**Kick-off: 48 V home battery module**

Our installers fit hybrid inverters in houses and small workshops, and buy the storage from others. We want our own: a floor-standing 48 V lithium iron phosphate battery module in a closed case, with its own battery management. Volume is 1,000 a year.

Given:
- Cells on contract: prismatic, 3.2 V, 314 Ah, 173.9 × 71.7 × 204.6 mm, thickness ±0.5 mm, 5.36 kg, two M6 studs 123 mm apart on top. The supplier wants the broad faces pressed with 2.5 to 8 kN when new. Left free, a cell grows about 2 % thicker over its life.
- Inverter: charges at 57.6 V, stops at 44.8 V, talks CAN or RS485 on RJ45. Cables are 70 mm² with M8 lugs.

Targets:
- At least 14 kWh, and 6 kW continuous down to the stop voltage. A second module can be cabled on from the first.
- Fits a niche 550 wide, 320 deep and 900 mm high with everything that sticks out, and also works lying on its broad side.
- At most 150 kg. One end may briefly take all of it.
- Dry rooms, 0 to 40 °C, silent, IP20.
- Clears a dead short at its own terminals, and lets out the gas of a failed cell.
- A technician with hand tools can change protective devices and electronics without unloading the cells.
- Factory cost €700 without cells; tooling €30,000 in all.

We are a sheet-metal and cabinet-wiring shop. The assembly stations have no hoist: modules move on rollers, and two people lift at most 40 kg.

## Design

**What the brief fixes**

- Charging at 57.6 V gives sixteen cells 3.6 V each; fifteen would see 3.84 V. Sixteen hold 16 × 3.2 V × 314 Ah = 16.08 kWh.
- 6,000 W / 44.8 V = 134 A. I size for 157 A, half the cells' hourly rate.
- A short meets about 4.3 milliohm (estimate): 57.6 / 0.0043 = 13.4 kA.
- Aged cells push with about 20 kN a row (estimate).

**Sixteen cells in the niche**

1. *Two rows of eight, side by side, poles toward the lid.* With its pad a cell takes 74.2 mm. One row of sixteen is 1,187 mm long, over the 900. Four rows of four need 4 × 176 = 704 mm, over the 550. Two tiers need 409 mm of depth, over the 320. Two rows of eight are 596 mm long, which leaves 89 mm under the panel for electronics in a case of 480 × 250 × 709 mm.

2. *Press the rows in the case.* Strapping each row on the bench would be simpler, but eight cells weigh 43 kg, over the 40 kg lift. So the cells go singly into two channels of a welded cradle, and a plate presses both rows.

**Holding cells that grow**

3. *Nine foam pads a row set the force.* Each is 3 mm thick and squeezed by 1 mm, so the plate travels 9 mm to its stop, or 5 to 13 mm over the cells' tolerance. The M8 × 35 screws reach 35 − 1.6 − 10 − 13 = 10.4 mm beyond the plate and the gap when they start to pull, so they fill the 10 mm nut bars; 30 mm ones would hold by 5.4 mm. The estimate is 3 to 7 kN on new cells.

4. *The compression plate is 10 mm S355.* Between screw lines it spans 207 mm, continuous over the middle frame. M = 0.145 × 20,000 × 207 = 600,000 N·mm. At the middle holes the section is (201 − 20) × 10² / 6 = 3,017 mm³, so the stress is 199 MPa of 355. An 8 mm plate would see 311 MPa, too near yield for an estimated load. The rear plate takes the same push and is as thick. It has no screw holes, and its welded frames shorten the span, so it sees at most 600,000 / 3,308 = 181 MPa.

5. *The frames are folded 3 mm S235 channels.* Aluminium profiles would be lighter, but need dies and machining. The 150 kg limit doesn't ask for that and the €700 speaks against it.

**A case that opens with the panel's wiring in place**

6. *Two folded U shapes.* Underside, panel and rear wall are one 2 mm blank; lid and both sides are a 1.5 mm hood. With a tub and a loose panel, every opening would mean parting the bars and leads on the panel. Here the hood lifts off and bares all poles. It has 0.5 mm play a side, and the two coats take 0.16 of it.

7. *Gas and heat leave without a fan.* Every cell vent has a 38 × 22 mm window in the rail and board above it. The lid has 48 slots of 25 × 4 mm, 46 cm² together, open in either position. About 110 W of loss on 1.28 m² of case gives roughly 10 K rise (estimate).

8. *Handles carry the whole weight.* Each is 4 mm steel on two M8 screws, sized for 138 kg × 9.81 = 1,354 N, rounded up to 1,360 N. Welded doublers spread the pull under the panel. Carrying handles are commonly proved at four times the load, so handles, screws, doublers and panel must be worked out for 4 × 1,360 = 5,440 N before release and may get thicker.

**The current path**

9. *Fuse in the plus line, breaker in the minus line.* The breaker is for switching by hand and breaks 10 kA, less than the 13.4 kA fault. A 300 A class T fuse breaks 20 kA.

10. *MOSFETs switch the pack.* A contactor draws coil power all year and burns its contacts. There are two opposed banks of ten, so each MOSFET carries 15.7 A: 15.7² × 0.0015 = 0.37 W when cold.

11. *Copper of 75 mm², 2.1 A/mm² between joints.* Where cells move, it is 15 foils of 0.2 mm with a hump. Elsewhere it is 25 × 3 mm bar, except for the terminal posts and the two 5 mm thick pieces at the breaker.

12. *No bolt torque into the breaker or the BMS board.* A foil link runs from the BMS into one breaker clamp. A flat outlet runs from the other to the negative bar, which holds the nut. An insulating support takes the torque at the BMS tabs: 12 N m over standoffs 113 mm apart is 106 N on each.

13. *Two red and two black terminals.* Each pair shares a bar, so a second module is cabled on directly.

**How the pieces are made at 1,000 a year**

- Case, cradle, tray, brackets and handles: laser cut and folded, with no dies. Holes close to bends are drilled afterwards.
- Solid bars: laser cut, at most one bend, tinned. Three are also epoxy coated between joints. Clinch nuts go in last.
- Foil conductors: stacked over a former, ends pressure welded, punched, tinned.
- Liners and separators: routed G10. Pads: cut on steel-rule dies.
- Terminal posts: turned copper. The bases are moulded round them and the covers moulded, so two moulds serve both colours.
- Heat sink: sawn from an extrusion.
- Circuit boards: FR4, etched and soldered. The BMS bars' support: sawn and milled from laminate.

**Bought**

Cells, breaker, fuse, display, button, insulators, DIN rail, feet, jacks, switches, sensing lugs, terminal caps and fasteners.

**Assembly, with the string open until last**

1. Weld cradle and doublers into the body, with nuts and studs pressed in; coat; fit the feet.
2. Fit terminals, display, interface board and the panel's bars while the case is empty.
3. Stick in the liners. Load cells, separators and pads one by one.
4. Draw the compression plate to its stop; tighten to 24 N m.
5. Fit top rails and sensing boards.
6. Fit the BMS on its tray, then the breaker with link and outlet clamped in on the bench.
7. Fit links, pole bars and fuse.
8. Fit the rear bridge, which joins the two rows, then plug in the looms.
9. Fit hood, handles, terminal caps and covers.

**Check against the brief**

Three changes that this text asks for before release are not in the model yet: it still has the handles, with their screws, doublers and panel, the breaker and the feet as first sized.

- Energy: met, 16.08 kWh of at least 14.
- Inverter voltages: met, 2.8 to 3.6 V a cell, within the usual 2.5 to 3.65 V.
- Data: four RJ45 sockets are there; talking to the inverter is to be tested.
- 6 kW: missed until the breaker is confirmed, and then to be tested. The copper is sized for 157 A. Poles 27 mm wide commonly end at 125 A, so a 200 A, 80 V one needs a supplier's data sheet before release. Without it, a wider breaker for at least 157 A must take its place, and panel, brackets and clamped copper change too.
- Second module: the terminals for it are there. One post, lug and 70 mm² cable then carry up to 2 × 157 = 314 A, or 4.5 A/mm² in the cable; their heating must be worked out before release, then tested.
- Niche: met without the cables, 486 × 273 × 791 mm over screw heads, feet and handles. The cables' bends toward the feet, with 47 mm to spare, are yet to be laid out.
- Lying down: missed until the feet are stronger, and then to be tested. The six feet bear about 23 kg each on average, and their 30 kg rating needs a data sheet. On an uneven floor four may bear it all, 138 / 4 = 34.5 kg each, so stronger feet must be chosen.
- Mass: met. The pieces as sized add up to about 138 kg of the 150 allowed, and that is declared; the first module must be weighed. The cradle parts, at 25 kg, are the price of holding aged cells.
- One-end lift: missed. The handles are sized for 1,360 N; they, their screws, the doublers and the panel have yet to be worked out for 5,440 N, and then tested at it.
- 0 to 40 °C, silent: no fan; the temperature rise is to be tested. The supplier must still name the cells' charging limits at 0 °C and at 40 + 10 = 50 °C.
- IP20: met. The cover's mouth is 32 × 23 mm inside and the slot in its floor 19 mm wide, so a 12 mm finger would reach the bolt of an unused terminal. A silicone cap covers it there: post, washer and bolt end 22.5 + 2 + 5.3 = 29.8 mm above the panel, and the cap reaches from the base's top at 21.5 mm to 39.5 mm. The cover, less than 1 mm above, keeps it on. It comes off where a cable goes on, whose sleeved lug, about 17.5 mm thick, leaves some 7 mm a side. The lid's slots are 4 mm wide.
- Dead short: the fuse's 20 kA covers the estimated 13.4 kA. What it lets through must be worked out for the breaker's 10 kA and the MOSFETs, then tested on the bench.
- Cell gas: the path is open; to be tested.
- Cell pressing: estimated 3 to 7 kN, to be tested. The 20 kN for aged cells is also an estimate; the compression plate has 44 % left to yield.
- Service: met for fuse, breaker, BMS and sensing boards, which come out with the cells still pressed. Display and interface board can only be reached once the BMS is out, which is to be tried on the first module. The panel covers the breaker's clamp screws, so retightening them means taking the breaker out: two M8 bolts and two M4 screws.
- Hand lifts: met. The heaviest is the welded body, about 26 kg against 40.
- Cost and tooling: not costed; quotes are needed before release. Folded steel, shared moulds and bars without dies serve them.

design.py (build123d, millimetres) builds the pieces and their assembly, and ends with product, the parts list, where each made piece names the folder of its shop programs. Its other words: bodies: what moves as one, the first standing still; joins: how the copies of a body hold; joints: a tree, each at 0 in the pose drawn; order: each copy with the way it comes from, and how far; show: about six seconds of the product at work; bends: pressed aside as the other moves; yearly: how many are made in a year; spec: the ratings, loads, sizes and flows of such a product; tools: tool points with their payload; harnesses: wires and cables with their ends, holds and runs, cut to length. Part 1 of 3:

FILE: design.py
"""48 V LiFePO4 battery module: 16 cells of 314 Ah in series.

It stands on its rear wall, panel up; the underside with the feet looks toward -y, the cells' poles toward +y.
"""
from itertools import pairwise

from build123d import *


UP = (Align.CENTER, Align.CENTER, Align.MIN)
DOWN = (Align.CENTER, Align.CENTER, Align.MAX)
X, Y, Z = Vector(1, 0, 0), Vector(0, 1, 0), Vector(0, 0, 1)
SIDES = (-1, 1)
SLAB_CORNER = 2  # of pads, liners and boards

# ---------------------------------------------------------------- fasteners, by thread
PITCH = {3: 0.5, 4: 0.7, 5: 0.8, 6: 1, 8: 1.25}
CLEAR = {3: 3.4, 4: 4.5, 5: 5.5, 6: 6.6, 8: 9}
WIDE_CLEAR = {3: 3.6, 4: 5, 5: 6.4, 6: 7.4, 8: 10}  # across bends and welds
CLINCH_HOLE = {3: 4.2, 4: 5.4, 5: 6.4, 8: 10.5}
CLINCH_BODY = {3: (6.3, 1.5), 4: (7.9, 2), 5: (8.7, 2), 8: (12.7, 5.5)}
CLINCH_SHANK = 0.9
STANDOFF_HOLE = {3: 4.2, 4: 7.1}
CAP_HEAD = {4: (7, 3), 5: (8.5, 4), 6: (10, 5)}  # ISO 4762: across, key
BUTTON_HEAD = {4: (7.6, 2.2, 2.5), 5: (9.5, 2.75, 3), 8: (14, 4.4, 5)}  # ISO 7380: across, high, key
CONICAL = {6: (6.4, 14, 1.5), 8: (8.4, 18, 2)}  # DIN 6796, pressed flat: bore, across, thick
LOCK_WASHER = {3: (3.1, 5.6, 1), 6: (6.1, 9.9, 1.6)}  # DIN 7980, pressed flat
PLAIN_WASHER = {4: (4.3, 9, 0.8), 8: (8.4, 16, 1.6)}  # ISO 7089
NUT = {4: (7, 3.2), 6: (10, 5.2)}  # ISO 4032: flats, high
HEAVY_WASHER = (4.3, 12, 1.6)  # DIN 7349 M4
NYLON_WASHER = (3.2, 7, 0.5)
CLINCH_STUD_L, CLINCH_STUD_NECK = 10, 2  # from the sheet's inner face; its hole is as wide as its thread

# ---------------------------------------------------------------- case
WIDTH, DEPTH, HEIGHT = 480, 250, 709
SHEET, HOOD_T = 2, 1.5  # a bend's inner radius is one thickness unless named
BEND = 2 * SHEET  # from a flange's outer face to the start of the flat
RELIEF = 1  # a flange ends so far short of the next bend
FLANGE, MITRE_GAP = 25, 2
HOOD_PLAY = 0.5  # a side: the two coats take 0.16 of it, the brake's scatter 0.3 at most
BODY_X = WIDTH / 2 - HOOD_T - HOOD_PLAY
UNDER_Y, LID_Y = -DEPTH / 2, DEPTH / 2
FLOOR_Y, LIP_Y = UNDER_Y + SHEET, LID_Y - HOOD_T
CEILING = HEIGHT - SHEET
HOOD_EDGE_Y = UNDER_Y + 3
LOWER_SCREW_Y, LOWER_SCREW_PITCH, LOWER_SCREWS = UNDER_Y + 13, 74, 9
END_SCREW_IN, END_SCREW_PITCH = 15, 76  # three along the panel
LID_SCREW_XS = (-205, -55, 55, 205)
REAR_NOTCH, BREAKER_NOTCH = 70, (34, 17)  # in the lips: rails and sensing boards go in at the rear, the breaker's nose in front
VENT_SLOT, VENT_PITCH, VENTS, VENT_GRID = (25, 4), 10, 12, (436, 320)  # four groups beside the lid's liner: 46 cm2, open upright and on the feet
EARTH_AT = (-173, -93)

FOOT_D, FOOT_TIP_D, FOOT_H = 25, 21, 20
FOOT_HOLE, FOOT_SINK, FOOT_SEAT, FOOT_WASHER_D = 5.3, 11, 5.6, 12.6
FOOT_X, FOOT_IN = 207, 30
UNDER_SCREW_PITCH, UNDER_SCREW_Z = 88, 624

HANDLE_T, HANDLE_L, HANDLE_H, HANDLE_FOOT, HANDLE_LIP, HANDLE_CORNER = 4, 244, 82, 33, 18, 5
HAND_SLOT_L, HAND_SLOT_Z, GRIP_Z = 150, 17, 46  # the slot's upper edge is turned in as a grip
GRIP_RELIEF, SLOT_CORNER, GRIP_FILLET = 10, 8, 1.5  # wide reliefs beside the grip, whose round corners bear the whole weight
HANDLE_SCREW_IN, HANDLE_SCREW_PITCH = 18, 154
DOUBLER = (24, 64, HANDLE_T)
LABEL, LABEL_AT = (60, 60, 0.2), (-165, 82)

# ---------------------------------------------------------------- cells and cradle
CELL_L, CELL_T, CELL_H = 173.9, 71.7, 204.6  # prismatic 280 format
POLE_PITCH, POLE_D, POLE_H, POLE_STUD = 123, 16, 2.6, 13
STUD_FOOT = (12, 12, 2)
CELL_VENT, VENT_WINDOW = (30, 18), (38, 22)
ROW = 8
SEPARATOR = (175, 204, 0.5)
CELL_PAD, PAD_SQUEEZE = (170, 200, 3), 1  # microcellular polyurethane, 100 kPa when squeezed by a quarter
CELL_GAP = SEPARATOR[2] + CELL_PAD[2] - PAD_SQUEEZE
CELL_PITCH = CELL_T + CELL_GAP
STACK = ROW * CELL_PITCH + CELL_GAP  # the pads press a new row with 4.3 kN; 3 kN if every cell is 0.5 thin, 7 kN if 0.5 thick
FLOOR_LINER_T, WALL_LINER_T, LINER_L = 1, 0.5, 595
CHANNEL = 176  # takes the longest cell, 174.7, between welded and coated walls
LID_LINER = (400, 645, 0.5)
FRAME_H, FRAME_W, FRAME_T = 201, 30, 3
FRAME_WINDOW, FRAME_WINDOW_PITCH = (130, 112, 20), 128
ROW_THRUST = 20000  # N: aged cells would grow 2 % if free; the pads take half of that
PLATE_T, PLATE_CORNER, PRESS_PITCH = 10, 3, 120  # end plates and nut bars are S355
EDGE_THREAD, EDGE_DRILLED = 10, 14  # M4 in the compression plate's edge
NUT_BAR, WELD_STEP = (FRAME_W - 2 * FRAME_T, FRAME_H - 2 * FRAME_T, PLATE_T), 4
FOOT_NUT_HOLE = 12
ROW_X = FRAME_W / 2 + WALL_LINER_T + CHANNEL / 2
FRAME_X = 2 * ROW_X - FRAME_W / 2
PLATE_W = 2 * (FRAME_X + FRAME_W)
REAR_PLATE_LIFT = 2.5  # off the floor, to clear the body's bend
STACK_REAR = SHEET + PLATE_T
STACK_FRONT, STACK_MID = STACK_REAR + STACK, STACK_REAR + STACK / 2
CRADLE_Y, CRADLE_TOP = FLOOR_Y + FRAME_H / 2, FLOOR_Y + FRAME_H
CELL_Y = FLOOR_Y + FLOOR_LINER_T
POLE_Y = CELL_Y + CELL_H + POLE_H  # all bars that are bolted from the lid's side lie on this plane
INNER_X, OUTER_X = ROW_X - POLE_PITCH / 2, ROW_X + POLE_PITCH / 2

RAIL_T, RAIL_W, RAIL_H = SHEET, 66, 24  # S355: it bears six times a row's weight
RAIL_RADIUS, RAIL_NOSE, RAIL_SCREW_PITCH = 1.5 * RAIL_T, 10, 42
RAIL_TONGUE, RAIL_SLOT_PLAY, RAIL_EAR = (54, 7), (1, 0.2), (76, 10)  # each across, then along or above
RAIL_PAD = (42, 590, 3)  # soft foam
RAIL_Y = CELL_Y + CELL_H + RAIL_PAD[2] - PAD_SQUEEZE
SENSE_BOARD, SENSE_POST, SENSE_POST_IN = (64, 604, 1.6), 25, 12
LUG_RING, LUG_TURN = (6.4, 11.6, 0.8), 40  # lug M6; it points to the sensing board, turned away from its link
TAP_BARREL, PROBE_BARREL, TAP_BORE = (3.6, 5, 16), (5, 9, 20), 1.8  # across, long, its end from the stud

# ---------------------------------------------------------------- panel
MINUS_X, PLUS_X, TERMINAL_PITCH = 60, 163, 120
BASE_W, BASE_T, BASE_SCREW_PITCH, BASE_DRAFT = 32, 7, 22, 1
BASE_SINK, BASE_SEAT = 6.2, 2.5  # the screws' heads lie under the flange's face, out of a lug's reach
BASE_WALL, BASE_POCKET, NECK_FILLET = 2, (11.5, 3.6, 1.2), 0.4
BOSS_D, BOSS_H, NECK_D, NECK_Z = 23, 21.5, 19, (16.1, 18.8)
SPIGOT_D, SPIGOT_L = 20, 20
POST_D, POST_UP, POST_THREAD, POST_TAP_DRILL, POST_DRILLED = 16, 22.5, 16, 6.8, 20  # seat for lug M8 (70 mm2, sleeved: 17.5 high)
POST_FLATS, POST_FLATS_L, POST_EDGE = 14, 32, 0.3
COVER_W, COVER_H, COVER_L, COVER_R, COVER_WALL, COVER_DRAFT = 35, 26, 49, 5, 1.5, 0.75
COVER_MOUTH, COVER_Z = 31, 29.3  # from the post's axis; from the panel to the cover's middle
COVER_PLAY, COVER_GRIP, COVER_BARB, COVER_PULL = 0.2, 0.15, 0.7, 45  # play, grip and barb a side
COVER_SLIT, COVER_SLIT_PITCH = (15, 5), 10  # two slits let the lips spring, and the tongue between them is the stop
BOLT_CAP_WALL, BOLT_CAP_H = 1.5, 18  # on an unused terminal; it ends just under the cover's ceiling, which keeps it on

DISPLAY_AT, BEZEL, BEZEL_SLOPE, SCREEN = (-59, 47), (140, 96, 8), 5, (101, 60, 1)
SCREEN_SUNK = 2.5
DISPLAY_CUTOUT, DISPLAY_BACK, DISPLAY_SCREW_GRID, DISPLAY_THREAD = (116, 74), 10, (100, 83), 6.8
DISPLAY_PLUG_X = 45

BREAKER_AT, BREAKER_W, BREAKER_NOSE, BREAKER_PROUD, BREAKER_STEP = (-171, -10), 27, 45, 13.5, 3
BREAKER_L, BREAKER_D, BREAKER_SHOULDER, BREAKER_RECESS = 85, 73.5, 49.5, 5.5  # modular device with a DIN foot
BREAKER_BROW, SEAL_NOTCH, SEAL_NOTCH_Y, SEAL_NOTCH_PITCH = 2, (2, 3, 1.5), 4, 11
CAGE, CLAMP_SCREW = (12, 14, 10), (8, 16)  # comb terminal: its mouth wide, deep, high
BREAKER_Z = HEIGHT + BREAKER_PROUD - BREAKER_D
LEVER_Y, LEVER_Z, LEVER_R, LEVER_HUB_W, LEVER_OFF, LEVER_THROW = -5, 68, 6.5, 10, 50, 70
DIN_W, DIN_TROUGH, DIN_H, DIN_T, DIN_L, DIN_SLOT_PITCH = 35, 27, 7.5, 1, 55, 25  # DIN rail 35 x 7.5
DIN_Z = BREAKER_Z + BREAKER_RECESS - DIN_H
BRACKET_SCREW_PITCH = 42
BRACKET_T, BRACKET_L, BRACKET_FLANGE, BRACKET_SCREW_IN = 1.5, 30, 17, 10  # narrow, so that the breaker passes the BMS on its way out
BRACKET_H = CEILING - DIN_Z + BRACKET_T

PORT_PLATE, PORT_PLATE_AT = (165, 72, 1), (-60, -69)
PORT_BOARD, PORT_BOARD_AT, PORT_SCREW_GRID, PORT_POST = (161, 47, 1.6), (-60, -80), (151, 37), 15
PORT_BOARD_TOP = CEILING - PORT_POST
PORT_BOARD_SOCKET = (35, 18.5)  # under the board
PORT_Y, LAMP_Y = -81, -95
JACK_PAIR, JACK_PAIR_XS, JACK_PITCH = (30, 15.5, 16.5), (-50, 2), 14.5
SERIAL_JACK, SERIAL_JACK_X = (14, 15.5, 16.5), -24
JACK_PEG, JACK_PEG_IN, JACK_PEG_Y = 3.2, 2, 3
CONTACT_BLOCK, CONTACT_BLOCK_X, CONTACT_PITCH = (16.6, 8, 18), -80.5, 3.81
ADDRESS, ADDRESS_X, ADDRESS_PITCH, SLIDER, SLIDER_TRAVEL = (11.7, 9.9, 16.5), -110, 2.54, (1.4, 1.6, 2.2), 2
RESET, RESET_X, RESET_STEM, RESET_TRAVEL = (6, 6, 3.5), -126, (3.5, 13), 0.25
STATUS_LAMPS, CHARGE_LAMP_X, CHARGE_LAMP_PITCH, CHARGE_LAMPS = [(-136, -87), (-124.5, LAMP_Y), (-116, LAMP_Y)], -92.5, 5, 6
BUTTON_AT, BUTTON_BARREL, BUTTON_RIM, BUTTON_NUT, BUTTON_D, BUTTON_TRAVEL = (-57, -46), 12, (14, 1.5), (14, 3), 9, 1.5
BUTTON_BACK, BUTTON_TAB, BUTTON_TAB_PITCH = 18, (0.5, 2.2, 5), 5

# ---------------------------------------------------------------- bars, fuse and BMS
BAR_W, BAR_T, BAR_CORNER, BAR_SLOT = 25, 3, 3, 2
FOIL, HUMP_H, HUMP_CREST, SLEEVE_L, SLEEVE_T = 0.2, 10, 16, 46, 0.5
INSULATOR_H, INSULATOR_THREAD = 25, 11  # standoff insulator SM25
BAR_TOP = CEILING - INSULATOR_H  # bars under the panel hang from this level
POST_DOWN = HEIGHT - BAR_TOP
JOINT_Z = BAR_TOP - 20  # the row of M8 joints that face the lid
TONGUE_W, TONGUE_T, TONGUE_IN, TONGUE_FREE, TONGUE_FILLET = CAGE[0] - 0.5, 5, CAGE[1], 3, 2  # each tongue is pushed home in its cage
TONGUE_TOP = BAR_TOP - BAR_T
CAGE_Z = TONGUE_TOP - TONGUE_T - BREAKER_Z
STRAP_W, STRAP_CORNER, STRAP_BARE = 16, 8, (5, 30)  # the BMS link, as thick as its tongue; bare from the shoulder, and from the bolt
OUTLET_Y = BREAKER_AT[1] - BREAKER_L / 2 - TONGUE_FREE - BAR_W / 2  # the joint that frees the breaker; a ratchet reaches it from the left side
NEGATIVE_END_X = BREAKER_AT[0] - BAR_W  # the insulator beside that joint
NEGATIVE_TURN_X, NEGATIVE_LANE_Y = -132, -16
FUSE_PITCH, FUSE_HOLE, FUSE_BLADE, FUSE_BODY = 46.8, 10.3, (69.9, 25.4, 6.4), (33.3, 21.8)  # UL 248-15 class T, 300 V, 225 to 400 A
FUSE_ROOM = 24  # for its body, between the two tabs
FUSE_BAR_X = PLUS_X - BAR_W - FUSE_ROOM
FUSE_X = (FUSE_BAR_X + PLUS_X) / 2
FUSE_XS = (FUSE_X - FUSE_PITCH / 2, FUSE_X + FUSE_PITCH / 2)
TRAY_T, TRAY_W, TRAY_FLANGE = 1.5, 304, 11
TRAY_TAB, TRAY_TAB_XS = 18, (-58, 0, 150)
TRAY_FOOT, TRAY_FOOT_SCREW_PITCH = (100, 12, 10), 60
TRAY_Z = UNDER_SCREW_Z + TRAY_FOOT[2] / 2
BMS_BOARD, BMS_AT, BMS_POST = (300, 176, 2), (13, -12), 6
BMS_HOLES = [(x, y) for x in (-144, -31, 45, 144) for y in (-80, 80)]  # on both sides of the bars and of each loom's socket
LOOM_SOCKET_XS, DISPLAY_SOCKET, PORT_SOCKET, BUTTON_SOCKET = (-6, 68), (-27, 48), (-24, 26), (-28, 16)  # on the board
BMS_Z = TRAY_Z + BMS_POST
BMS_TOP = BMS_Z + BMS_BOARD[2]
PACK_BAR_X, BMS_BAR_L = -110, 153
SUPPORT_T, SUPPORT_H, SUPPORT_LEG, SUPPORT_ARCH = 25, 37, 12, 7  # the insulating support of the BMS bars' tabs
SUPPORT_GROOVE, SUPPORT_NUT_ROOM = (BAR_W + 0.3, 2), (15, 15.5)  # wide, deep
BMS_BAR_SCREW_Y, BMS_BAR_SCREW_PITCH, BMS_BAR_HOLE, BMS_BAR_NUT_ROOM = 63, 12, 4.3, 16
MOSFET, MOSFET_X, MOSFET_GRID = (11.7, 9.9, 2.3), -80, (14, 11, 2, 10)
SINK_W, SINK_L, SINK_BASE, SINK_FOOT, SINK_SCREW_PITCH = 90, 136, 3, (30, 3), 124
FIN_T, FIN_H, FINS = 2, 16, 10
SINK_SPACER, SINK_PAD = (3.2, 6, 4), (30, 112, 2)

# ---------------------------------------------------------------- the nets on the BMS's sockets, from pin 1
TAPS, FEEDS = ([f"{line}{k}" for k in range(2 * ROW + 1)] for line in ("TAP", "FEED"))  # a cell is measured by its taps and balanced by its feeds
POLE_PAIRS, PROBE_PAIRS = list(zip(FEEDS, TAPS)), [(f"NTC{k}", "NTC_RETURN") for k in (1, 2, 3, 4)]
LOOM_PAIRS = (
    [*POLE_PAIRS[ROW::-1], *PROBE_PAIRS[:2], (None, None)],  # A: JST PHD 2x12; the empty pair makes its plugs too wide for B's sockets
    [*PROBE_PAIRS[2:], ("VBAT", None), *POLE_PAIRS[:ROW:-1]],  # B: JST PHD 2x11; it is too short to reach A's sockets
)
# at the sensing boards the pairs run the other way, so that the looms lie untwisted
LOOM_PINS, SENSE_PINS = ([[net for pair in pairs[::way] for net in pair] for pairs in LOOM_PAIRS] for way in (1, -1))
DISPLAY_PINS = ["+12V", "+12V", "LCD_A", "LCD_B", "GND", "GND"]  # JST PH 6
BUTTON_PINS = ["BUTTON", "GND"]  # JST XH 2
PORT_PINS = ["+12V", "GND", "+12V", "GND", "CAN_TX", "CAN_RX", "PORT_SDA", "PORT_SCL", "RESET_KEY", "GND",
             "PAR_DE", "INV_DE", "PAR_RX", "PAR_TX", "INV_RX", "INV_TX", "PC_RX", "PC_TX"]  # JST PHD 2x9
TAP_LEAD, PROBE_LEAD, LOOM_A, LOOM_B, DISPLAY_LEAD, PORT_LEAD, BUTTON_LEAD = 55, 58, (86, 81), 72, 95, 130, (55, 115)  # free lengths
TIE_MOUNT, TIE_SLOT, TIE_MOUNT_AT = (19, 19, 4.5), (4, 1.6), (-22, -40)


# ================================================================ helpers
def spread(pitch, count, middle=0):
    """Evenly spaced values about a middle."""
    return [middle + (k - (count - 1) / 2) * pitch for k in range(count)]


def grid(middle, x_pitch, y_pitch, x_count=2, y_count=2):
    return [(x, y) for x in spread(x_pitch, x_count, middle[0]) for y in spread(y_pitch, y_count, middle[1])]


def seat(point, way=Z, across=None):
    """A place whose z points along way. Toward the lid, its y runs to the panel."""
    return Location(Plane(point, x_dir=across or (Y if way.X else -X if way.Y > 0 else X), z_dir=way))


def lifted(places, by):
    return [place * Pos(0, 0, by) for place in places]


def behind(places, by):
    """The far side of what is screwed together, facing away."""
    return [place * Pos(0, 0, -by) * Rot(180, 0, 0) for place in places]


def lug_seat(pole, plus):
    """On the link over a pole, with x along the lug's barrel."""
    at = pole.position + Y * BAR_T
    row = 1 if at.X > 0 else -1
    inward, free = 1 if at.X < row * ROW_X else -1, -row if plus else row
    return seat(at, Y, (X * inward).rotate(Axis.Y, -inward * free * LUG_TURN))


def band(points, wide, radius=None):
    """A band of even width along a centre line: the section of folded sheet. The inner radius is its width unless given."""
    line, radius = [Vector(p) for p in points], radius or wide
    ways = [(b - a).normalized() for a, b in pairwise(line)]
    normals = [Z.cross(way) for way in ways]
    mitres = [(a + b) / (1 + a.dot(b)) for a, b in pairwise([normals[0], *normals, normals[-1]])]
    right, left = ([p + m * (side * wide / 2) for p, m in zip(line, mitres)] for side in SIDES)
    with BuildSketch() as section:
        Polygon(*right, *reversed(left), align=None)
        for k, (a, b) in enumerate(pairwise(ways), 1):
            inner, outer = (left[k], right[k]) if a.cross(b).Z > 0 else (right[k], left[k])
            fillet(section.vertices().sort_by_distance(inner)[0], radius)
            fillet(section.vertices().sort_by_distance(outer)[0], radius + wide)
    return section.sketch


def channel(wide, leg, thick, radius=None):
    """A folded U by its outer sizes: its back on the x axis, its legs toward +y."""
    half = (wide - thick) / 2
    return band([(-half, leg), (-half, thick / 2), (half, thick / 2), (half, leg)], thick, radius)


def slab(long, wide, thick, corner=SLAB_CORNER):
    with BuildPart() as part:
        with BuildSketch():
            RectangleRounded(long, wide, corner)
        extrude(amount=thick)
    return part.part


def ring(bore, across, thick):
    with BuildPart() as part:
        Cylinder(across / 2, thick, align=UP)
        Hole(bore / 2)
    return part.part


# ================================================================ places
END_ZS = (END_SCREW_IN, HEIGHT - END_SCREW_IN)
SIDE_SCREWS = [(LOWER_SCREW_Y, z) for z in spread(LOWER_SCREW_PITCH, LOWER_SCREWS, HEIGHT / 2)] + [(y, z) for z in END_ZS for y in spread(END_SCREW_PITCH, 3)]
HOOD_SCREWS = [seat((s * WIDTH / 2, y, z), X * s) for s in SIDES for y, z in SIDE_SCREWS] + [seat((x, LID_Y, z), Y) for z in END_ZS for x in LID_SCREW_XS]
HOOD_SEATS = lifted(HOOD_SCREWS[:2 * len(SIDE_SCREWS)], -HOOD_T - HOOD_PLAY) + lifted(HOOD_SCREWS[2 * len(SIDE_SCREWS):], -HOOD_T)  # on the body
FEET = [seat((s * FOOT_X, UNDER_Y, z), -Y) for s in SIDES for z in (FOOT_IN, HEIGHT / 2, HEIGHT - FOOT_IN)]
UNDER_SCREWS = [seat((x, UNDER_Y, UNDER_SCREW_Z), -Y) for x in spread(UNDER_SCREW_PITCH, 4)]
HANDLES = [seat((s * WIDTH / 2, 0, HEIGHT), Z, X * -s) for s in SIDES]
HANDLE_HOLES = [place * Pos(HANDLE_SCREW_IN, y) for place in HANDLES for y in spread(HANDLE_SCREW_PITCH, 2)]

CELL_ZS = spread(CELL_PITCH, ROW, STACK_MID)
FRAME_XS, ROW_XS = spread(2 * ROW_X, 3), spread(2 * ROW_X, 2)
SIDE_FRAMES = [seat((s * FRAME_X, CRADLE_Y, STACK_MID), Z, X * s) for s in SIDES]
FOOT_NUT_HOLES = [(FOOT_X - FRAME_X, place.position.Z - STACK_MID) for place in FEET[:2]]  # on a side frame
PRESS_SCREWS = [seat((x, y, STACK_FRONT + PLATE_T)) for x in FRAME_XS for y in spread(PRESS_PITCH, 2, CRADLE_Y)]
NUT_BARS = [seat((x, CRADLE_Y, STACK_FRONT), -Z) for x in FRAME_XS]
FLOOR_LINERS = [seat((s * ROW_X, FLOOR_Y, STACK_MID), Y) for s in SIDES]
WALL_LINERS = [seat((s * ROW_X - t * (CHANNEL / 2 + WALL_LINER_T), CRADLE_Y, STACK_MID), X * t) for s in SIDES for t in (1, -1)]
CELLS = [seat((s * ROW_X, CELL_Y, z), Y, X * (-1) ** k) for s in SIDES for k, z in enumerate(CELL_ZS)]  # row A, then row B, from the rear
PLUS_POLES, MINUS_POLES = ([place * Pos(s * POLE_PITCH / 2, 0, CELL_H + POLE_H) for place in CELLS] for s in (1, -1))
TAPPED = [MINUS_POLES[ROW - 1], *PLUS_POLES[ROW - 1::-1], *PLUS_POLES[ROW:]]  # taps 0 to 16, up the string
PROBED = [MINUS_POLES[k] for k in (ROW - 2, 1, ROW + 1, 2 * ROW - 2)]  # cells 2, 7, 10 and 15
TAP_LUGS, PROBES = ([lug_seat(pole, pole in PLUS_POLES) for pole in poles] for poles in (TAPPED, PROBED))
POLE_WASHERS = [pole * Pos(0, 0, BAR_T + LUG_RING[2] * (pole in TAPPED + PROBED)) for pole in PLUS_POLES + MINUS_POLES]
SEPARATOR_ZS = [*((STACK_REAR + k * CELL_PITCH, Z) for k in range(ROW)), (STACK_FRONT, -Z)]  # each with its pad toward a cell
SEPARATORS = [seat((s * ROW_X, CELL_Y + CELL_H / 2, z), way) for s in SIDES for z, way in SEPARATOR_ZS]
LINKS = [seat((s * (INNER_X if k % 2 else OUTER_X), POLE_Y, z + CELL_PITCH / 2), Y) for s in SIDES for k, z in enumerate(CELL_ZS[:-1])]
BRIDGE = seat((0, POLE_Y, CELL_ZS[0]), Y, Z)
POLE_BARS = [seat((s * INNER_X, POLE_Y, (CELL_ZS[-1] + JOINT_Z) / 2), Y) for s in SIDES]
SLEEVES = [*LINKS, BRIDGE, *POLE_BARS]
RAILS = [seat((s * ROW_X, RAIL_Y, STACK_MID), Y) for s in SIDES]
RAIL_HOLES = [(x, (STACK + PLATE_T) / 2) for x in spread(RAIL_SCREW_PITCH, 2)]
RAIL_SCREWS = [place * Pos(hole) for place in RAILS for hole in RAIL_HOLES]
TRAY_SCREWS = [seat((x, CRADLE_TOP, STACK_FRONT + PLATE_T / 2), Y) for x in TRAY_TAB_XS]
EDGE_HOLES = [Pos(0, 0, -STACK_FRONT) * place for place in RAIL_SCREWS + TRAY_SCREWS]  # on the compression plate
SENSE_HOLES = grid((0, 0), RAIL_SCREW_PITCH, SENSE_BOARD[1] - 2 * SENSE_POST_IN) + [(0, y) for y in spread(2 * CELL_PITCH, 3)]
SENSE_POSTS = [place * Pos(hole) for place in RAILS for hole in SENSE_HOLES]

TERMINALS = [seat((x, y, HEIGHT)) for x in (MINUS_X, PLUS_X) for y in spread(TERMINAL_PITCH, 2)]
BASE_HOLES = grid((0, 0), BASE_SCREW_PITCH, BASE_SCREW_PITCH)
TERMINAL_HOLES = [place * Pos(hole) for place in TERMINALS for hole in BASE_HOLES]
EARTH = seat((*EARTH_AT, HEIGHT))
DISPLAY_SCREWS = [seat((*hole, CEILING), -Z) for hole in grid(DISPLAY_AT, *DISPLAY_SCREW_GRID)]
PORT_HOLES = grid(PORT_BOARD_AT, *PORT_SCREW_GRID)
PORT_POSTS = [seat((*hole, PORT_BOARD_TOP)) for hole in PORT_HOLES]
JACKS = [*((x, JACK_PAIR) for x in JACK_PAIR_XS), (SERIAL_JACK_X, SERIAL_JACK)]
LAMPS = [seat((*spot, PORT_BOARD_TOP)) for spot in STATUS_LAMPS + [(x, LAMP_Y) for x in spread(CHARGE_LAMP_PITCH, CHARGE_LAMPS, CHARGE_LAMP_X)]]
SLIDERS = [seat((x, PORT_Y - SLIDER_TRAVEL / 2, PORT_BOARD_TOP + ADDRESS[2] - SLIDER[2] / 2)) for x in spread(ADDRESS_PITCH, 4, ADDRESS_X)]
BUTTON = seat((*BUTTON_AT, HEIGHT + PORT_PLATE[2]))
BREAKER = seat((*BREAKER_AT, BREAKER_Z))
LEVER = BREAKER * Pos(0, LEVER_Y, LEVER_Z) * Rot(LEVER_OFF, 0, 0)
CLAMP_SPOTS = [(0, y) for y in spread(BREAKER_L - TONGUE_IN, 2)]
BRACKET_SCREWS = [seat((BREAKER_AT[0] + s * BRACKET_SCREW_PITCH / 2, BREAKER_AT[1], HEIGHT), Z, X * -s) for s in SIDES]
BRACKETS = [place * Pos(-BRACKET_SCREW_IN, 0, -SHEET - BRACKET_H / 2) for place in BRACKET_SCREWS]
DIN_HOLES = lifted(BRACKET_SCREWS, DIN_Z - HEIGHT)
INSULATORS = [seat((*spot, CEILING), -Z) for spot in ((FUSE_BAR_X, TERMINAL_PITCH / 2), (NEGATIVE_END_X, OUTLET_Y))]

TRAY_FEET = [seat((x, FLOOR_Y + TRAY_FOOT[1] / 2, UNDER_SCREW_Z)) for x in spread(2 * UNDER_SCREW_PITCH, 2)]
TRAY_FOOT_HOLES = [*[(4, seat((x, 0, TRAY_FOOT[2] / 2)), TRAY_FOOT[2]) for x in spread(TRAY_FOOT_SCREW_PITCH, 2)],  # thread, mouth, depth
                   *[(6, seat((x, -TRAY_FOOT[1] / 2, 0), -Y), TRAY_FOOT[1]) for x in spread(UNDER_SCREW_PITCH, 2)]]
TRAY_FOOT_SCREWS = [place * Pos(x, 0, TRAY_FOOT[2] / 2 + TRAY_T) for place in TRAY_FEET for x in spread(TRAY_FOOT_SCREW_PITCH, 2)]
BMS_POSTS = [seat((*BMS_AT, TRAY_Z)) * Pos(hole) for hole in BMS_HOLES]
BMS_BARS = [seat((x, POLE_Y, BMS_TOP)) for x in (PACK_BAR_X, -INNER_X)]  # P-, B-
SUPPORT_POSTS = BMS_POSTS[1:4:2]  # the two beside the tabs
BMS_SCREWS = lifted([place for place in BMS_POSTS if place not in SUPPORT_POSTS], BMS_TOP - TRAY_Z)
SUPPORT_WASHERS = lifted(SUPPORT_POSTS, BMS_TOP - TRAY_Z + SUPPORT_H)
SUPPORT_L = SUPPORT_POSTS[1].position.X - SUPPORT_POSTS[0].position.X + SUPPORT_LEG
SUPPORT = Pos(sum(place.position.X for place in SUPPORT_POSTS) / 2, POLE_Y - BAR_T + SUPPORT_GROOVE[1], BMS_TOP)
SUPPORT_HOLES = [(place.position - SUPPORT.position) for place in SUPPORT_WASHERS]
SUPPORT_TAB_XS = [place.position.X - SUPPORT.position.X for place in BMS_BARS]
BMS_BAR_HOLES = [(x, BMS_BAR_SCREW_Y - POLE_Y) for x in spread(BMS_BAR_SCREW_PITCH, 2)]
BMS_BAR_SCREWS = [place * Pos(*hole, BAR_T) for place in BMS_BARS for hole in BMS_BAR_HOLES]
MOSFETS = [seat((*spot, BMS_TOP)) for spot in grid((MOSFET_X, BMS_AT[1]), *MOSFET_GRID)]
SINK_SPACERS = [seat((MOSFET_X, y, BMS_TOP)) for y in spread(SINK_SCREW_PITCH, 2, BMS_AT[1])]
BAR_JOINTS = [seat((BREAKER_AT[0], OUTLET_Y, TONGUE_TOP), -Z), *[seat((x, POLE_Y, JOINT_Z), Y) for x in (PACK_BAR_X, -INNER_X, INNER_X, *FUSE_XS)]]
BAR_NUTS = behind(BAR_JOINTS, BAR_T)
BAR_WASHERS = lifted(BAR_JOINTS[:2], TONGUE_T) + lifted(BAR_JOINTS[2:4], BAR_T) + lifted(BAR_JOINTS[4:], FUSE_BLADE[2])
POST_WASHERS = behind(TERMINALS, POST_DOWN + BAR_T)


# ================================================================ case
def port_openings():
    """What the interface plate and the panel under it leave open, in the panel's coordinates."""
    ports = [*JACKS, (CONTACT_BLOCK_X, CONTACT_BLOCK), (ADDRESS_X, ADDRESS), (RESET_X, RESET)]
    with BuildSketch() as openings:
        for x, (long, wide, _) in ports:
            with Locations((x, PORT_Y)):
                Rectangle(long + 1, wide + 1)
        with Locations(*STATUS_LAMPS, *PORT_HOLES):
            Circle(CLEAR[3] / 2)
        with Locations((CHARGE_LAMP_X, LAMP_Y)):
            SlotCenterToCenter((CHARGE_LAMPS - 1) * CHARGE_LAMP_PITCH, CLEAR[3])
        with Locations(BUTTON_AT):
            Circle(BUTTON_BARREL / 2 + 0.1)
    return openings.sketch


def make_body():
    """Rear wall, underside and panel from one blank, with the flanges and lips that the hood is screwed to."""
    middle, flat_x = SHEET / 2, BODY_X - BEND
    with BuildPart() as body:
        rear = [(LIP_Y - middle, FLANGE), (LIP_Y - middle, middle), (UNDER_Y + middle, middle)]
        extrude(Plane.YZ * band(rear + [(y, HEIGHT - z) for y, z in reversed(rear)], SHEET), amount=flat_x, both=True)

        # side flanges, mitred where they meet
        start = BEND + RELIEF
        flanges = channel(2 * BODY_X, FLANGE, SHEET)
        extrude(Pos(0, UNDER_Y, start) * flanges, amount=HEIGHT - 2 * start)
        for z, turn in ((0, 90), (HEIGHT, -90)):
            extrude(Pos(0, UNDER_Y + start, z) * Rot(turn, 0, 0) * flanges, amount=LIP_Y - UNDER_Y - 2 * start, dir=Y)
        with BuildSketch(Plane.YZ.offset(BODY_X - SHEET), Plane.YZ.offset(-BODY_X)):
            for z, way in ((0, 1), (HEIGHT, -1)):
                corner = [(BEND, start), (BEND, BEND), (start, BEND), (FLANGE + MITRE_GAP, FLANGE), (FLANGE, FLANGE + MITRE_GAP)]
                Polygon(*[(UNDER_Y + u, z + way * v) for u, v in corner][::way], align=None)
        extrude(amount=SHEET, mode=Mode.SUBTRACT)

        with Locations(*[(s * ROW_X, LIP_Y, 0) for s in SIDES]):
            Box(REAR_NOTCH, 2 * start, FLANGE, align=UP, mode=Mode.SUBTRACT)
        with BuildSketch(Plane.XZ.offset(-LIP_Y)):
            with Locations((BREAKER_AT[0], HEIGHT - FLANGE)):
                RectangleRounded(BREAKER_NOTCH[0], 2 * BREAKER_NOTCH[1], SHEET)
        extrude(amount=SHEET, mode=Mode.SUBTRACT)

        # the panel
        with BuildSketch(Plane.XY.offset(CEILING)):
            add(port_openings())
            with Locations(DISPLAY_AT):
                RectangleRounded(*DISPLAY_CUTOUT, 1)
                with GridLocations(*DISPLAY_SCREW_GRID, 2, 2):
                    Circle(CLEAR[3] / 2)
            with Locations(BREAKER_AT):
                Rectangle(BREAKER_W + 1, BREAKER_NOSE + 1)  # window 46 for a modular device's nose
        extrude(amount=SHEET, mode=Mode.SUBTRACT)

        for places, across in (
            (TERMINALS, SPIGOT_D + 0.5),
            (TERMINAL_HOLES, CLINCH_HOLE[3]),
            ([EARTH], CLINCH_HOLE[4]),
            (INSULATORS, 6),
            (HANDLE_HOLES, CLINCH_HOLE[8]),
            (HOOD_SEATS + FEET, CLINCH_HOLE[5]),
            (BRACKET_SCREWS, WIDE_CLEAR[4]),
            (UNDER_SCREWS, WIDE_CLEAR[6]),
        ):
            with Locations(*places):
                Hole(across / 2, SHEET)
    return body.part


def make_hood():
    """The lid and both sides. Warm air and a venting cell's gas leave by the slots, short of the breaker's bay."""
    with BuildPart() as hood:
        extrude(Pos(0, LID_Y) * Rot(0, 0, 180) * channel(WIDTH, LID_Y - HOOD_EDGE_Y, HOOD_T), amount=HEIGHT)
        with Locations(*HOOD_SCREWS):
            Hole(WIDE_CLEAR[5] / 2, HOOD_T)
        with BuildSketch(Plane.XZ.offset(-LID_Y)):
            with Locations(*grid((0, HEIGHT / 2), *VENT_GRID)):
                with GridLocations(0, VENT_PITCH, 1, VENTS):
                    SlotOverall(*VENT_SLOT)
        extrude(amount=HOOD_T, mode=Mode.SUBTRACT)
    return hood.part


def handle_blank():
    """Its back stands on x = 0; foot, grip and lip turn inward, toward +x."""
    middle = HANDLE_T / 2
    with BuildPart() as handle:
        section = band([(HANDLE_FOOT, middle), (middle, middle), (middle, HANDLE_H - middle), (HANDLE_LIP, HANDLE_H - middle)], HANDLE_T)
        extrude(Plane.XZ * section, amount=HANDLE_L / 2, both=True)
        root = GRIP_Z + 2.5 * HANDLE_T  # the reliefs beside the grip end here
        with BuildSketch(Plane.YZ) as slot:
            with Locations((0, (HAND_SLOT_Z + root) / 2)):
                Rectangle(HAND_SLOT_L, root - HAND_SLOT_Z)
            fillet(slot.vertices().group_by(Axis.Y)[0], HANDLE_T)
            fillet(slot.vertices().group_by(Axis.Y)[-1], SLOT_CORNER)
        extrude(amount=HANDLE_T, mode=Mode.SUBTRACT)
        grip = band([(middle, root), (middle, GRIP_Z + middle), (HANDLE_LIP, GRIP_Z + middle)], HANDLE_T)
        extrude(Plane.XZ * grip, amount=HAND_SLOT_L / 2 - GRIP_RELIEF, both=True)
        fillet(handle.edges().filter_by(Axis.X).sort_by_distance((0, 0, root))[:2], GRIP_FILLET)
        fillet(handle.edges().filter_by(Axis.Z).filter_by_position(Axis.X, HANDLE_LIP - 1, HANDLE_FOOT + 1), HANDLE_CORNER)
    return handle.part


def make_handle():
    with BuildPart() as handle:
        add(handle_blank())
        with Locations(*[(HANDLE_SCREW_IN, y, HANDLE_T) for y in spread(HANDLE_SCREW_PITCH, 2)]):
            Hole(CLEAR[8] / 2, HANDLE_T)
    return handle.part


def make_handle_doubler():
    """Lies under the panel, and leads a handle screw's pull into the side flange."""
    with BuildPart() as doubler:
        add(slab(*DOUBLER))
        Hole(CLINCH_HOLE[8] / 2)
    return doubler.part


def make_foot():
    with BuildPart() as foot:
        Cone(FOOT_D / 2, FOOT_TIP_D / 2, FOOT_H, align=UP)
        fillet(foot.edges().group_by(Axis.Z)[-1], 1.5)
        with Locations((0, 0, FOOT_H)):
            CounterBoreHole(FOOT_HOLE / 2, FOOT_SINK / 2, FOOT_H - FOOT_SEAT)
        with Locations((0, 0, FOOT_SEAT)):
            Cylinder(FOOT_WASHER_D / 2, 1, align=DOWN, mode=Mode.SUBTRACT)  # the washer, moulded in
    return foot.part


def make_foot_washer():
    return ring(FOOT_HOLE, FOOT_WASHER_D, 1)


def make_label():
    return slab(*LABEL, corner=1)


# ================================================================ cradle
def frame_windows():
    with BuildSketch(Plane.YZ) as windows:
        with GridLocations(0, FRAME_WINDOW_PITCH, 1, ROW // 2):
            RectangleRounded(*FRAME_WINDOW)
    return windows.sketch


def frame(deep):
    """A channel that ties the end plates: its web on x = 0, its flanges toward +x. It ends short of the nut bar's face, for the weld."""
    with BuildPart() as wall:
        extrude(Pos(0, 0, -STACK / 2) * Rot(0, 0, -90) * channel(FRAME_H, deep, FRAME_T), amount=STACK - WELD_STEP, dir=Z)
        extrude(frame_windows(), amount=FRAME_T, mode=Mode.SUBTRACT)
    return wall.part


def make_side_frame():
    with BuildPart() as wall:
        add(frame(FRAME_W))
        with Locations(*[seat((x, 0, z), Y) for x, z in FOOT_NUT_HOLES]):
            Hole(FOOT_NUT_HOLE / 2)  # clear the feet's nuts; in both flanges, so that the frame fits either side
    return wall.part


def make_divider():
    return frame(FRAME_W - FRAME_T)


def make_divider_cheek():
    """Closes the divider to a box; it stands back from the edges for the weld."""
    with BuildPart() as cheek:
        with BuildSketch(Plane.YZ):
            with Locations((0, -WELD_STEP / 2)):
                RectangleRounded(FRAME_H - FRAME_T, STACK - WELD_STEP, PLATE_CORNER)
        extrude(amount=FRAME_T)
        extrude(frame_windows(), amount=FRAME_T, mode=Mode.SUBTRACT)
    return cheek.part


def make_nut_bar():
    """Closes a frame's front end, and is the compression plate's stop."""
    with BuildPart() as bar:
        add(slab(*NUT_BAR, corner=FRAME_T))
        with GridLocations(0, PRESS_PITCH, 1, 2):
            Hole(8 / 2)  # tapped M8
    return bar.part


def end_plate(bottom, ear_wide, ear_top):
    """It has an ear for each rail; x and y are the case's."""
    standing = (Align.CENTER, Align.MIN)
    with BuildPart() as plate:
        with BuildSketch() as outline:
            with Locations((0, bottom)):
                Rectangle(PLATE_W, CRADLE_TOP - bottom, align=standing)
                with GridLocations(2 * ROW_X, 0, 2, 1):
                    Rectangle(ear_wide, ear_top - bottom, align=standing)
            fillet(outline.vertices(), PLATE_CORNER)
        extrude(amount=PLATE_T)
    return plate.part


def make_rear_plate():
    """Each rail's tongue lies under the upper edge of a slot."""
    roof = RAIL_Y + RAIL_T + RAIL_SLOT_PLAY[1]
    with BuildPart() as plate:
        add(end_plate(FLOOR_Y + REAR_PLATE_LIFT, RAIL_EAR[0], roof + RAIL_EAR[1]))
        with BuildSketch():
            with Locations(*[(x, roof - PLATE_T / 2) for x in ROW_XS]):
                RectangleRounded(RAIL_TONGUE[0] + 2 * RAIL_SLOT_PLAY[0], PLATE_T, RAIL_SLOT_PLAY[0])
        extrude(amount=PLATE_T, mode=Mode.SUBTRACT)
    return plate.part


def compression_blank():
    with BuildPart() as plate:
        add(end_plate(FLOOR_Y, RAIL_TONGUE[0] + 2 * PLATE_CORNER, RAIL_Y))
        with Locations(*lifted(PRESS_SCREWS, -STACK_FRONT)):
            Hole(WIDE_CLEAR[8] / 2)
    return plate.part


def make_compression_plate():
    """The rails and the BMS's tray are screwed to its upper edge."""
    with BuildPart() as plate:
        add(compression_blank())
        with Locations(*EDGE_HOLES):
            Hole(4 / 2, EDGE_THREAD)  # tapped M4
            Hole((4 - PITCH[4]) / 2, EDGE_DRILLED)
    return plate.part


# ================================================================ cell stack
def make_cell():
    stud = make_cell_stud()
    with BuildPart() as cell:
        add(slab(CELL_L, CELL_T, CELL_H, corner=3))
        with BuildSketch(Plane.XY.offset(CELL_H)):
            SlotOverall(*CELL_VENT, rotation=90)
        extrude(amount=-1, mode=Mode.SUBTRACT)
        with Locations(*[(x, 0, CELL_H + POLE_H) for x in spread(POLE_PITCH, 2)]):
            Cylinder(POLE_D / 2, POLE_H, align=DOWN)
            add(stud, mode=Mode.SUBTRACT)
    return cell.part


def make_cell_stud():
    """z = 0 is the pole's face; a square foot under the pole takes the nut's torque and pull."""
    with BuildPart() as stud:
        with Locations((0, 0, -POLE_H)):
            Cylinder(6 / 2, POLE_H + POLE_STUD, align=UP)  # M6
            Box(*STUD_FOOT, align=DOWN)
        chamfer(stud.edges().sort_by(Axis.Z)[-1], 0.6)
    return stud.part


def make_floor_liner():
    return slab(CHANNEL - 1, LINER_L, FLOOR_LINER_T)


def make_wall_liner():
    return slab(FRAME_H, LINER_L, WALL_LINER_T)


def make_lid_liner():
    """Keeps a dented lid off poles and bars."""
    return slab(*LID_LINER)


def make_separator():
    return slab(*SEPARATOR)


def make_cell_pad():
    return slab(*CELL_PAD)


def vent_windows():
    with BuildSketch() as windows:
        with GridLocations(0, CELL_PITCH, 1, ROW):
            SlotOverall(*VENT_WINDOW, rotation=90)
    return windows.sketch


def make_top_rail():
    """Holds a row down. Its tongue goes into the rear plate, its nose is screwed onto the compression plate."""
    with BuildPart() as rail:
        section = Plane.XZ.offset(STACK / 2 - RELIEF) * channel(RAIL_W, RAIL_H, RAIL_T, radius=RAIL_RADIUS)
        extrude(section, amount=STACK - RELIEF + RAIL_NOSE, dir=Y)
        with Locations((0, -STACK / 2)):
            add(slab(RAIL_TONGUE[0], 2 * RAIL_TONGUE[1], RAIL_T))
        extrude(vent_windows(), amount=RAIL_T, mode=Mode.SUBTRACT)
        with Locations(*RAIL_HOLES):
            Hole(WIDE_CLEAR[4] / 2)
        with Locations(*SENSE_HOLES):
            Hole(STANDOFF_HOLE[3] / 2)
    return rail.part


def make_rail_pad():
    with BuildPart() as pad:
        add(slab(*RAIL_PAD))
        extrude(vent_windows(), amount=RAIL_PAD[2], mode=Mode.SUBTRACT)
    return pad.part


def sensing_board():
    with BuildPart() as board:
        add(slab(*SENSE_BOARD))
        extrude(vent_windows(), amount=SENSE_BOARD[2], mode=Mode.SUBTRACT)
        with Locations(*SENSE_HOLES):
            Hole(WIDE_CLEAR[3] / 2)
    return board.part


def make_sensing_board_a():
    """Taps 0 to 8 and two thermistors."""
    return sensing_board()


def make_sensing_board_b():
    """Taps 9 to 16 and two thermistors."""
    return sensing_board()


def ring_lug(across, long, reach):
    """The ring lies on z = 0, the barrel runs along x."""
    with BuildPart() as lug:
        add(ring(*LUG_RING))
        with Locations((LUG_RING[0] / 2 + 1, 0)):
            Box(reach - LUG_RING[0] / 2 - 1, across - 1, LUG_RING[2], align=(Align.MIN, Align.CENTER, Align.MIN))
        with Locations(seat((reach, 0, across / 2), X)):
            Cylinder(across / 2 - 0.1, long, align=DOWN)
    return lug.part


def make_tap_lug():
    across, long, reach = TAP_BARREL
    with BuildPart() as lug:
        add(ring_lug(*TAP_BARREL))
        with Locations(seat((reach, 0, across / 2), X)):
            Hole(TAP_BORE / 2, long)
    return lug.part


def make_temperature_probe():
    """A thermistor, potted in the barrel of a lug."""
    return ring_lug(*PROBE_BARREL)


# ================================================================ conductors
def hump(long, thick):
    """The section of a humped link, or of the sleeve round it."""
    half = [(long / 2, BAR_T / 2), (HUMP_CREST / 2 + HUMP_H, BAR_T / 2), (HUMP_CREST / 2, BAR_T / 2 + HUMP_H)]
    return Plane.YZ * band([(-y, z) for y, z in half] + half[::-1], thick, BAR_T - (thick - BAR_T) / 2)

def link(pitch, threads=(6, 6)):
    """A stack of foils, welded solid at the ends. They flex singly in the hump as the cells swell; the slots take up the cells' tolerance."""
    with BuildPart() as bar:
        extrude(hump(pitch + BAR_W, BAR_T), amount=BAR_W / 2, both=True)
        ends = bar.edges().filter_by(Axis.Z).group_by(Axis.Y)
        fillet(ends[0] + ends[-1], BAR_CORNER)
        with BuildSketch():
            for y, thread in zip(spread(pitch, 2), threads):
                with Locations((0, y)):
                    SlotCenterToCenter(BAR_SLOT, CLEAR[thread], rotation=90)
        extrude(amount=BAR_T, mode=Mode.SUBTRACT)
    return bar.part


def make_series_link():
    return link(CELL_PITCH)


def make_rear_bridge():
    return link(2 * INNER_X)


def make_pole_bar():
    return link(JOINT_Z - CELL_ZS[-1], (6, 8))


def make_link_sleeve():
    with BuildPart() as sleeve:
        extrude(hump(SLEEVE_L, BAR_T + 2 * SLEEVE_T), amount=BAR_W / 2 + SLEEVE_T, both=True)
        extrude(hump(SLEEVE_L, BAR_T), amount=BAR_W / 2, both=True, mode=Mode.SUBTRACT)
    return sleeve.part


def tab_bar(long, rise, aside=0):
    """A bar that lies on z = 0 and runs to -y. At y = 0 it turns up or down into a tab with the seat of an M8 clinch nut at x = aside, z = rise."""
    way = 1 if rise > 0 else -1
    with BuildPart() as bar:
        section = band([(-long, BAR_T / 2), (-BAR_T / 2, BAR_T / 2), (-BAR_T / 2, rise + way * BAR_W / 2)], BAR_T)
        extrude(Plane.YZ * section, amount=BAR_W / 2, both=True)
        fillet(bar.edges().filter_by(Axis.Z).group_by(Axis.Y)[0], BAR_CORNER)
        fillet(bar.edges().filter_by(Axis.Y).group_by(Axis.Z)[-1 if way > 0 else 0], BAR_CORNER)
        with Locations(seat((aside, 0, rise), Y)):
            Hole(CLINCH_HOLE[8] / 2, BAR_T)
    return bar.part


TAB_DROP = JOINT_Z - (BAR_TOP - BAR_T)


def make_bms_bar():
    """The solder carries the current, two screws through the board what pulls at the tab, and the support the bolt's torque."""
    with BuildPart() as bar:
        add(tab_bar(BMS_BAR_L, JOINT_Z - BMS_TOP))
        with Locations(*BMS_BAR_HOLES):
            Hole(BMS_BAR_HOLE / 2)
    return bar.part


def make_positive_bar():
    """From the fuse to both red terminals."""
    with BuildPart() as bar:
        add(tab_bar(POLE_Y + (TERMINAL_PITCH + BAR_W) / 2, TAB_DROP, aside=FUSE_XS[1] - PLUS_X))
        with Locations(*[(0, y) for y in spread(TERMINAL_PITCH, 2, -POLE_Y)]):
            Hole(CLEAR[8] / 2)
    return bar.part


def make_fuse_bar():
    """Hangs on the insulator; its arm reaches the positive pole bar. With the positive bar it holds the class T fuse."""
    arm, aside = FUSE_BAR_X - INNER_X, FUSE_XS[0] - FUSE_BAR_X
    with BuildPart() as bar:
        add(tab_bar(POLE_Y - (TERMINAL_PITCH - BAR_W) / 2, TAB_DROP, aside=aside))
        with BuildSketch(Plane.XZ):
            with Locations((-arm / 2, TAB_DROP)):
                RectangleRounded(arm + BAR_W, BAR_W, BAR_CORNER)
            with Locations((-arm, TAB_DROP), (aside, TAB_DROP)):
                Circle(CLINCH_HOLE[8] / 2, mode=Mode.SUBTRACT)
        extrude(amount=BAR_T)
        with Locations((0, TERMINAL_PITCH / 2 - POLE_Y)):
            Hole(WIDE_CLEAR[6] / 2)
    return bar.part


def tongue():
    """For a cage of the breaker. It stands on a shoulder at y = 0 and points to -y."""
    hanging = (Align.CENTER, Align.MAX)
    with BuildSketch() as outline:
        Rectangle(TONGUE_W, TONGUE_FREE + TONGUE_IN, align=hanging)
        fillet(outline.vertices().group_by(Axis.Y)[0], TONGUE_FILLET)
        Rectangle(TONGUE_W + 2 * TONGUE_FILLET, TONGUE_FILLET, align=hanging)
        with Locations(*[(s * (TONGUE_W / 2 + TONGUE_FILLET), -TONGUE_FILLET) for s in SIDES]):
            Circle(TONGUE_FILLET, mode=Mode.SUBTRACT)
    return outline.sketch


def make_breaker_outlet():
    """A flat flag under the negative bar, which has the nut and takes the bolt's torque."""
    with BuildPart() as bar:
        with BuildSketch():
            RectangleRounded(BAR_W, BAR_W, BAR_CORNER)
            with Locations((0, -BAR_W / 2)):
                add(tongue())
        extrude(amount=TONGUE_T)
        Hole(WIDE_CLEAR[8] / 2)
    return bar.part


def make_negative_bar():
    """From its insulator and the breaker's outlet, between interface board and display, to both black terminals; in the panel's coordinates."""
    lane, turn = NEGATIVE_LANE_Y, NEGATIVE_TURN_X
    with BuildPart() as bar:
        with BuildSketch() as outline:
            add(band([(NEGATIVE_END_X - BAR_W / 2, OUTLET_Y), (turn, OUTLET_Y), (turn + lane - OUTLET_Y, lane), (MINUS_X, lane)], BAR_W, 10))
            fillet(outline.vertices().group_by(Axis.X)[0], BAR_CORNER)
            with Locations((MINUS_X, 0)):
                RectangleRounded(BAR_W, TERMINAL_PITCH + BAR_W, BAR_CORNER)
                with GridLocations(0, TERMINAL_PITCH, 1, 2):
                    Circle(CLEAR[8] / 2, mode=Mode.SUBTRACT)
        extrude(amount=BAR_T)
        for x, across in ((NEGATIVE_END_X, WIDE_CLEAR[6]), (BREAKER_AT[0], CLINCH_HOLE[8])):
            with Locations((x, OUTLET_Y)):
                Hole(across / 2)
    return bar.part


STRAP_RUN, STRAP_ARM = POLE_Y - BREAKER_AT[1] - BREAKER_L / 2 - TONGUE_FREE, PACK_BAR_X - BREAKER_AT[0]
STRAP_DROP = JOINT_Z - (TONGUE_TOP - TONGUE_T)


def strap(run, arm, skin=0):
    """The BMS link between its ends, or the sleeve round it. It lies on z = 0, turns down at y = 0 and runs on along x."""
    middle, half, bottom = TONGUE_T / 2, STRAP_W / 2 + skin, STRAP_DROP - BAR_W / 2 - skin
    outer, inner = (-half, bottom), (half, bottom + 2 * half)
    with BuildPart() as bar:
        section = band([(-run, middle), (middle, middle), (middle, STRAP_DROP)], TONGUE_T + 2 * skin, TONGUE_T - skin)
        extrude(Plane.YZ * section, amount=half, both=True)
        with BuildSketch(Plane.XZ.offset(-middle)) as elbow:
            Polygon((-half, -TONGUE_T), outer, (arm, bottom), (arm, inner[1]), inner, (half, -TONGUE_T), align=None)
            fillet(elbow.vertices().sort_by_distance(outer)[0], STRAP_CORNER + skin)
            fillet(elbow.vertices().sort_by_distance(inner)[0], BAR_CORNER - skin)
        extrude(amount=middle + skin, both=True)
    return bar.part


def make_bms_link():
    """From the BMS's P- bar straight into the breaker. Its foils are welded solid at tongue and lug, and flex between them."""
    with BuildPart() as bar:
        add(strap(STRAP_RUN, STRAP_ARM))
        extrude(Pos(0, -STRAP_RUN) * tongue(), amount=TONGUE_T)
        with BuildSketch(Plane.XZ):
            with Locations((STRAP_ARM, STRAP_DROP)):
                RectangleRounded(BAR_W, BAR_W, BAR_CORNER)
        extrude(amount=-TONGUE_T)
        with Locations(seat((STRAP_ARM, TONGUE_T, STRAP_DROP), Y)):
            Hole(WIDE_CLEAR[8] / 2, TONGUE_T)
    return bar.part


def make_bms_link_sleeve():
    with BuildPart() as sleeve:
        add(strap(STRAP_RUN - STRAP_BARE[0], STRAP_ARM - STRAP_BARE[1], SLEEVE_T))
        add(strap(STRAP_RUN, STRAP_ARM), mode=Mode.SUBTRACT)
    return sleeve.part
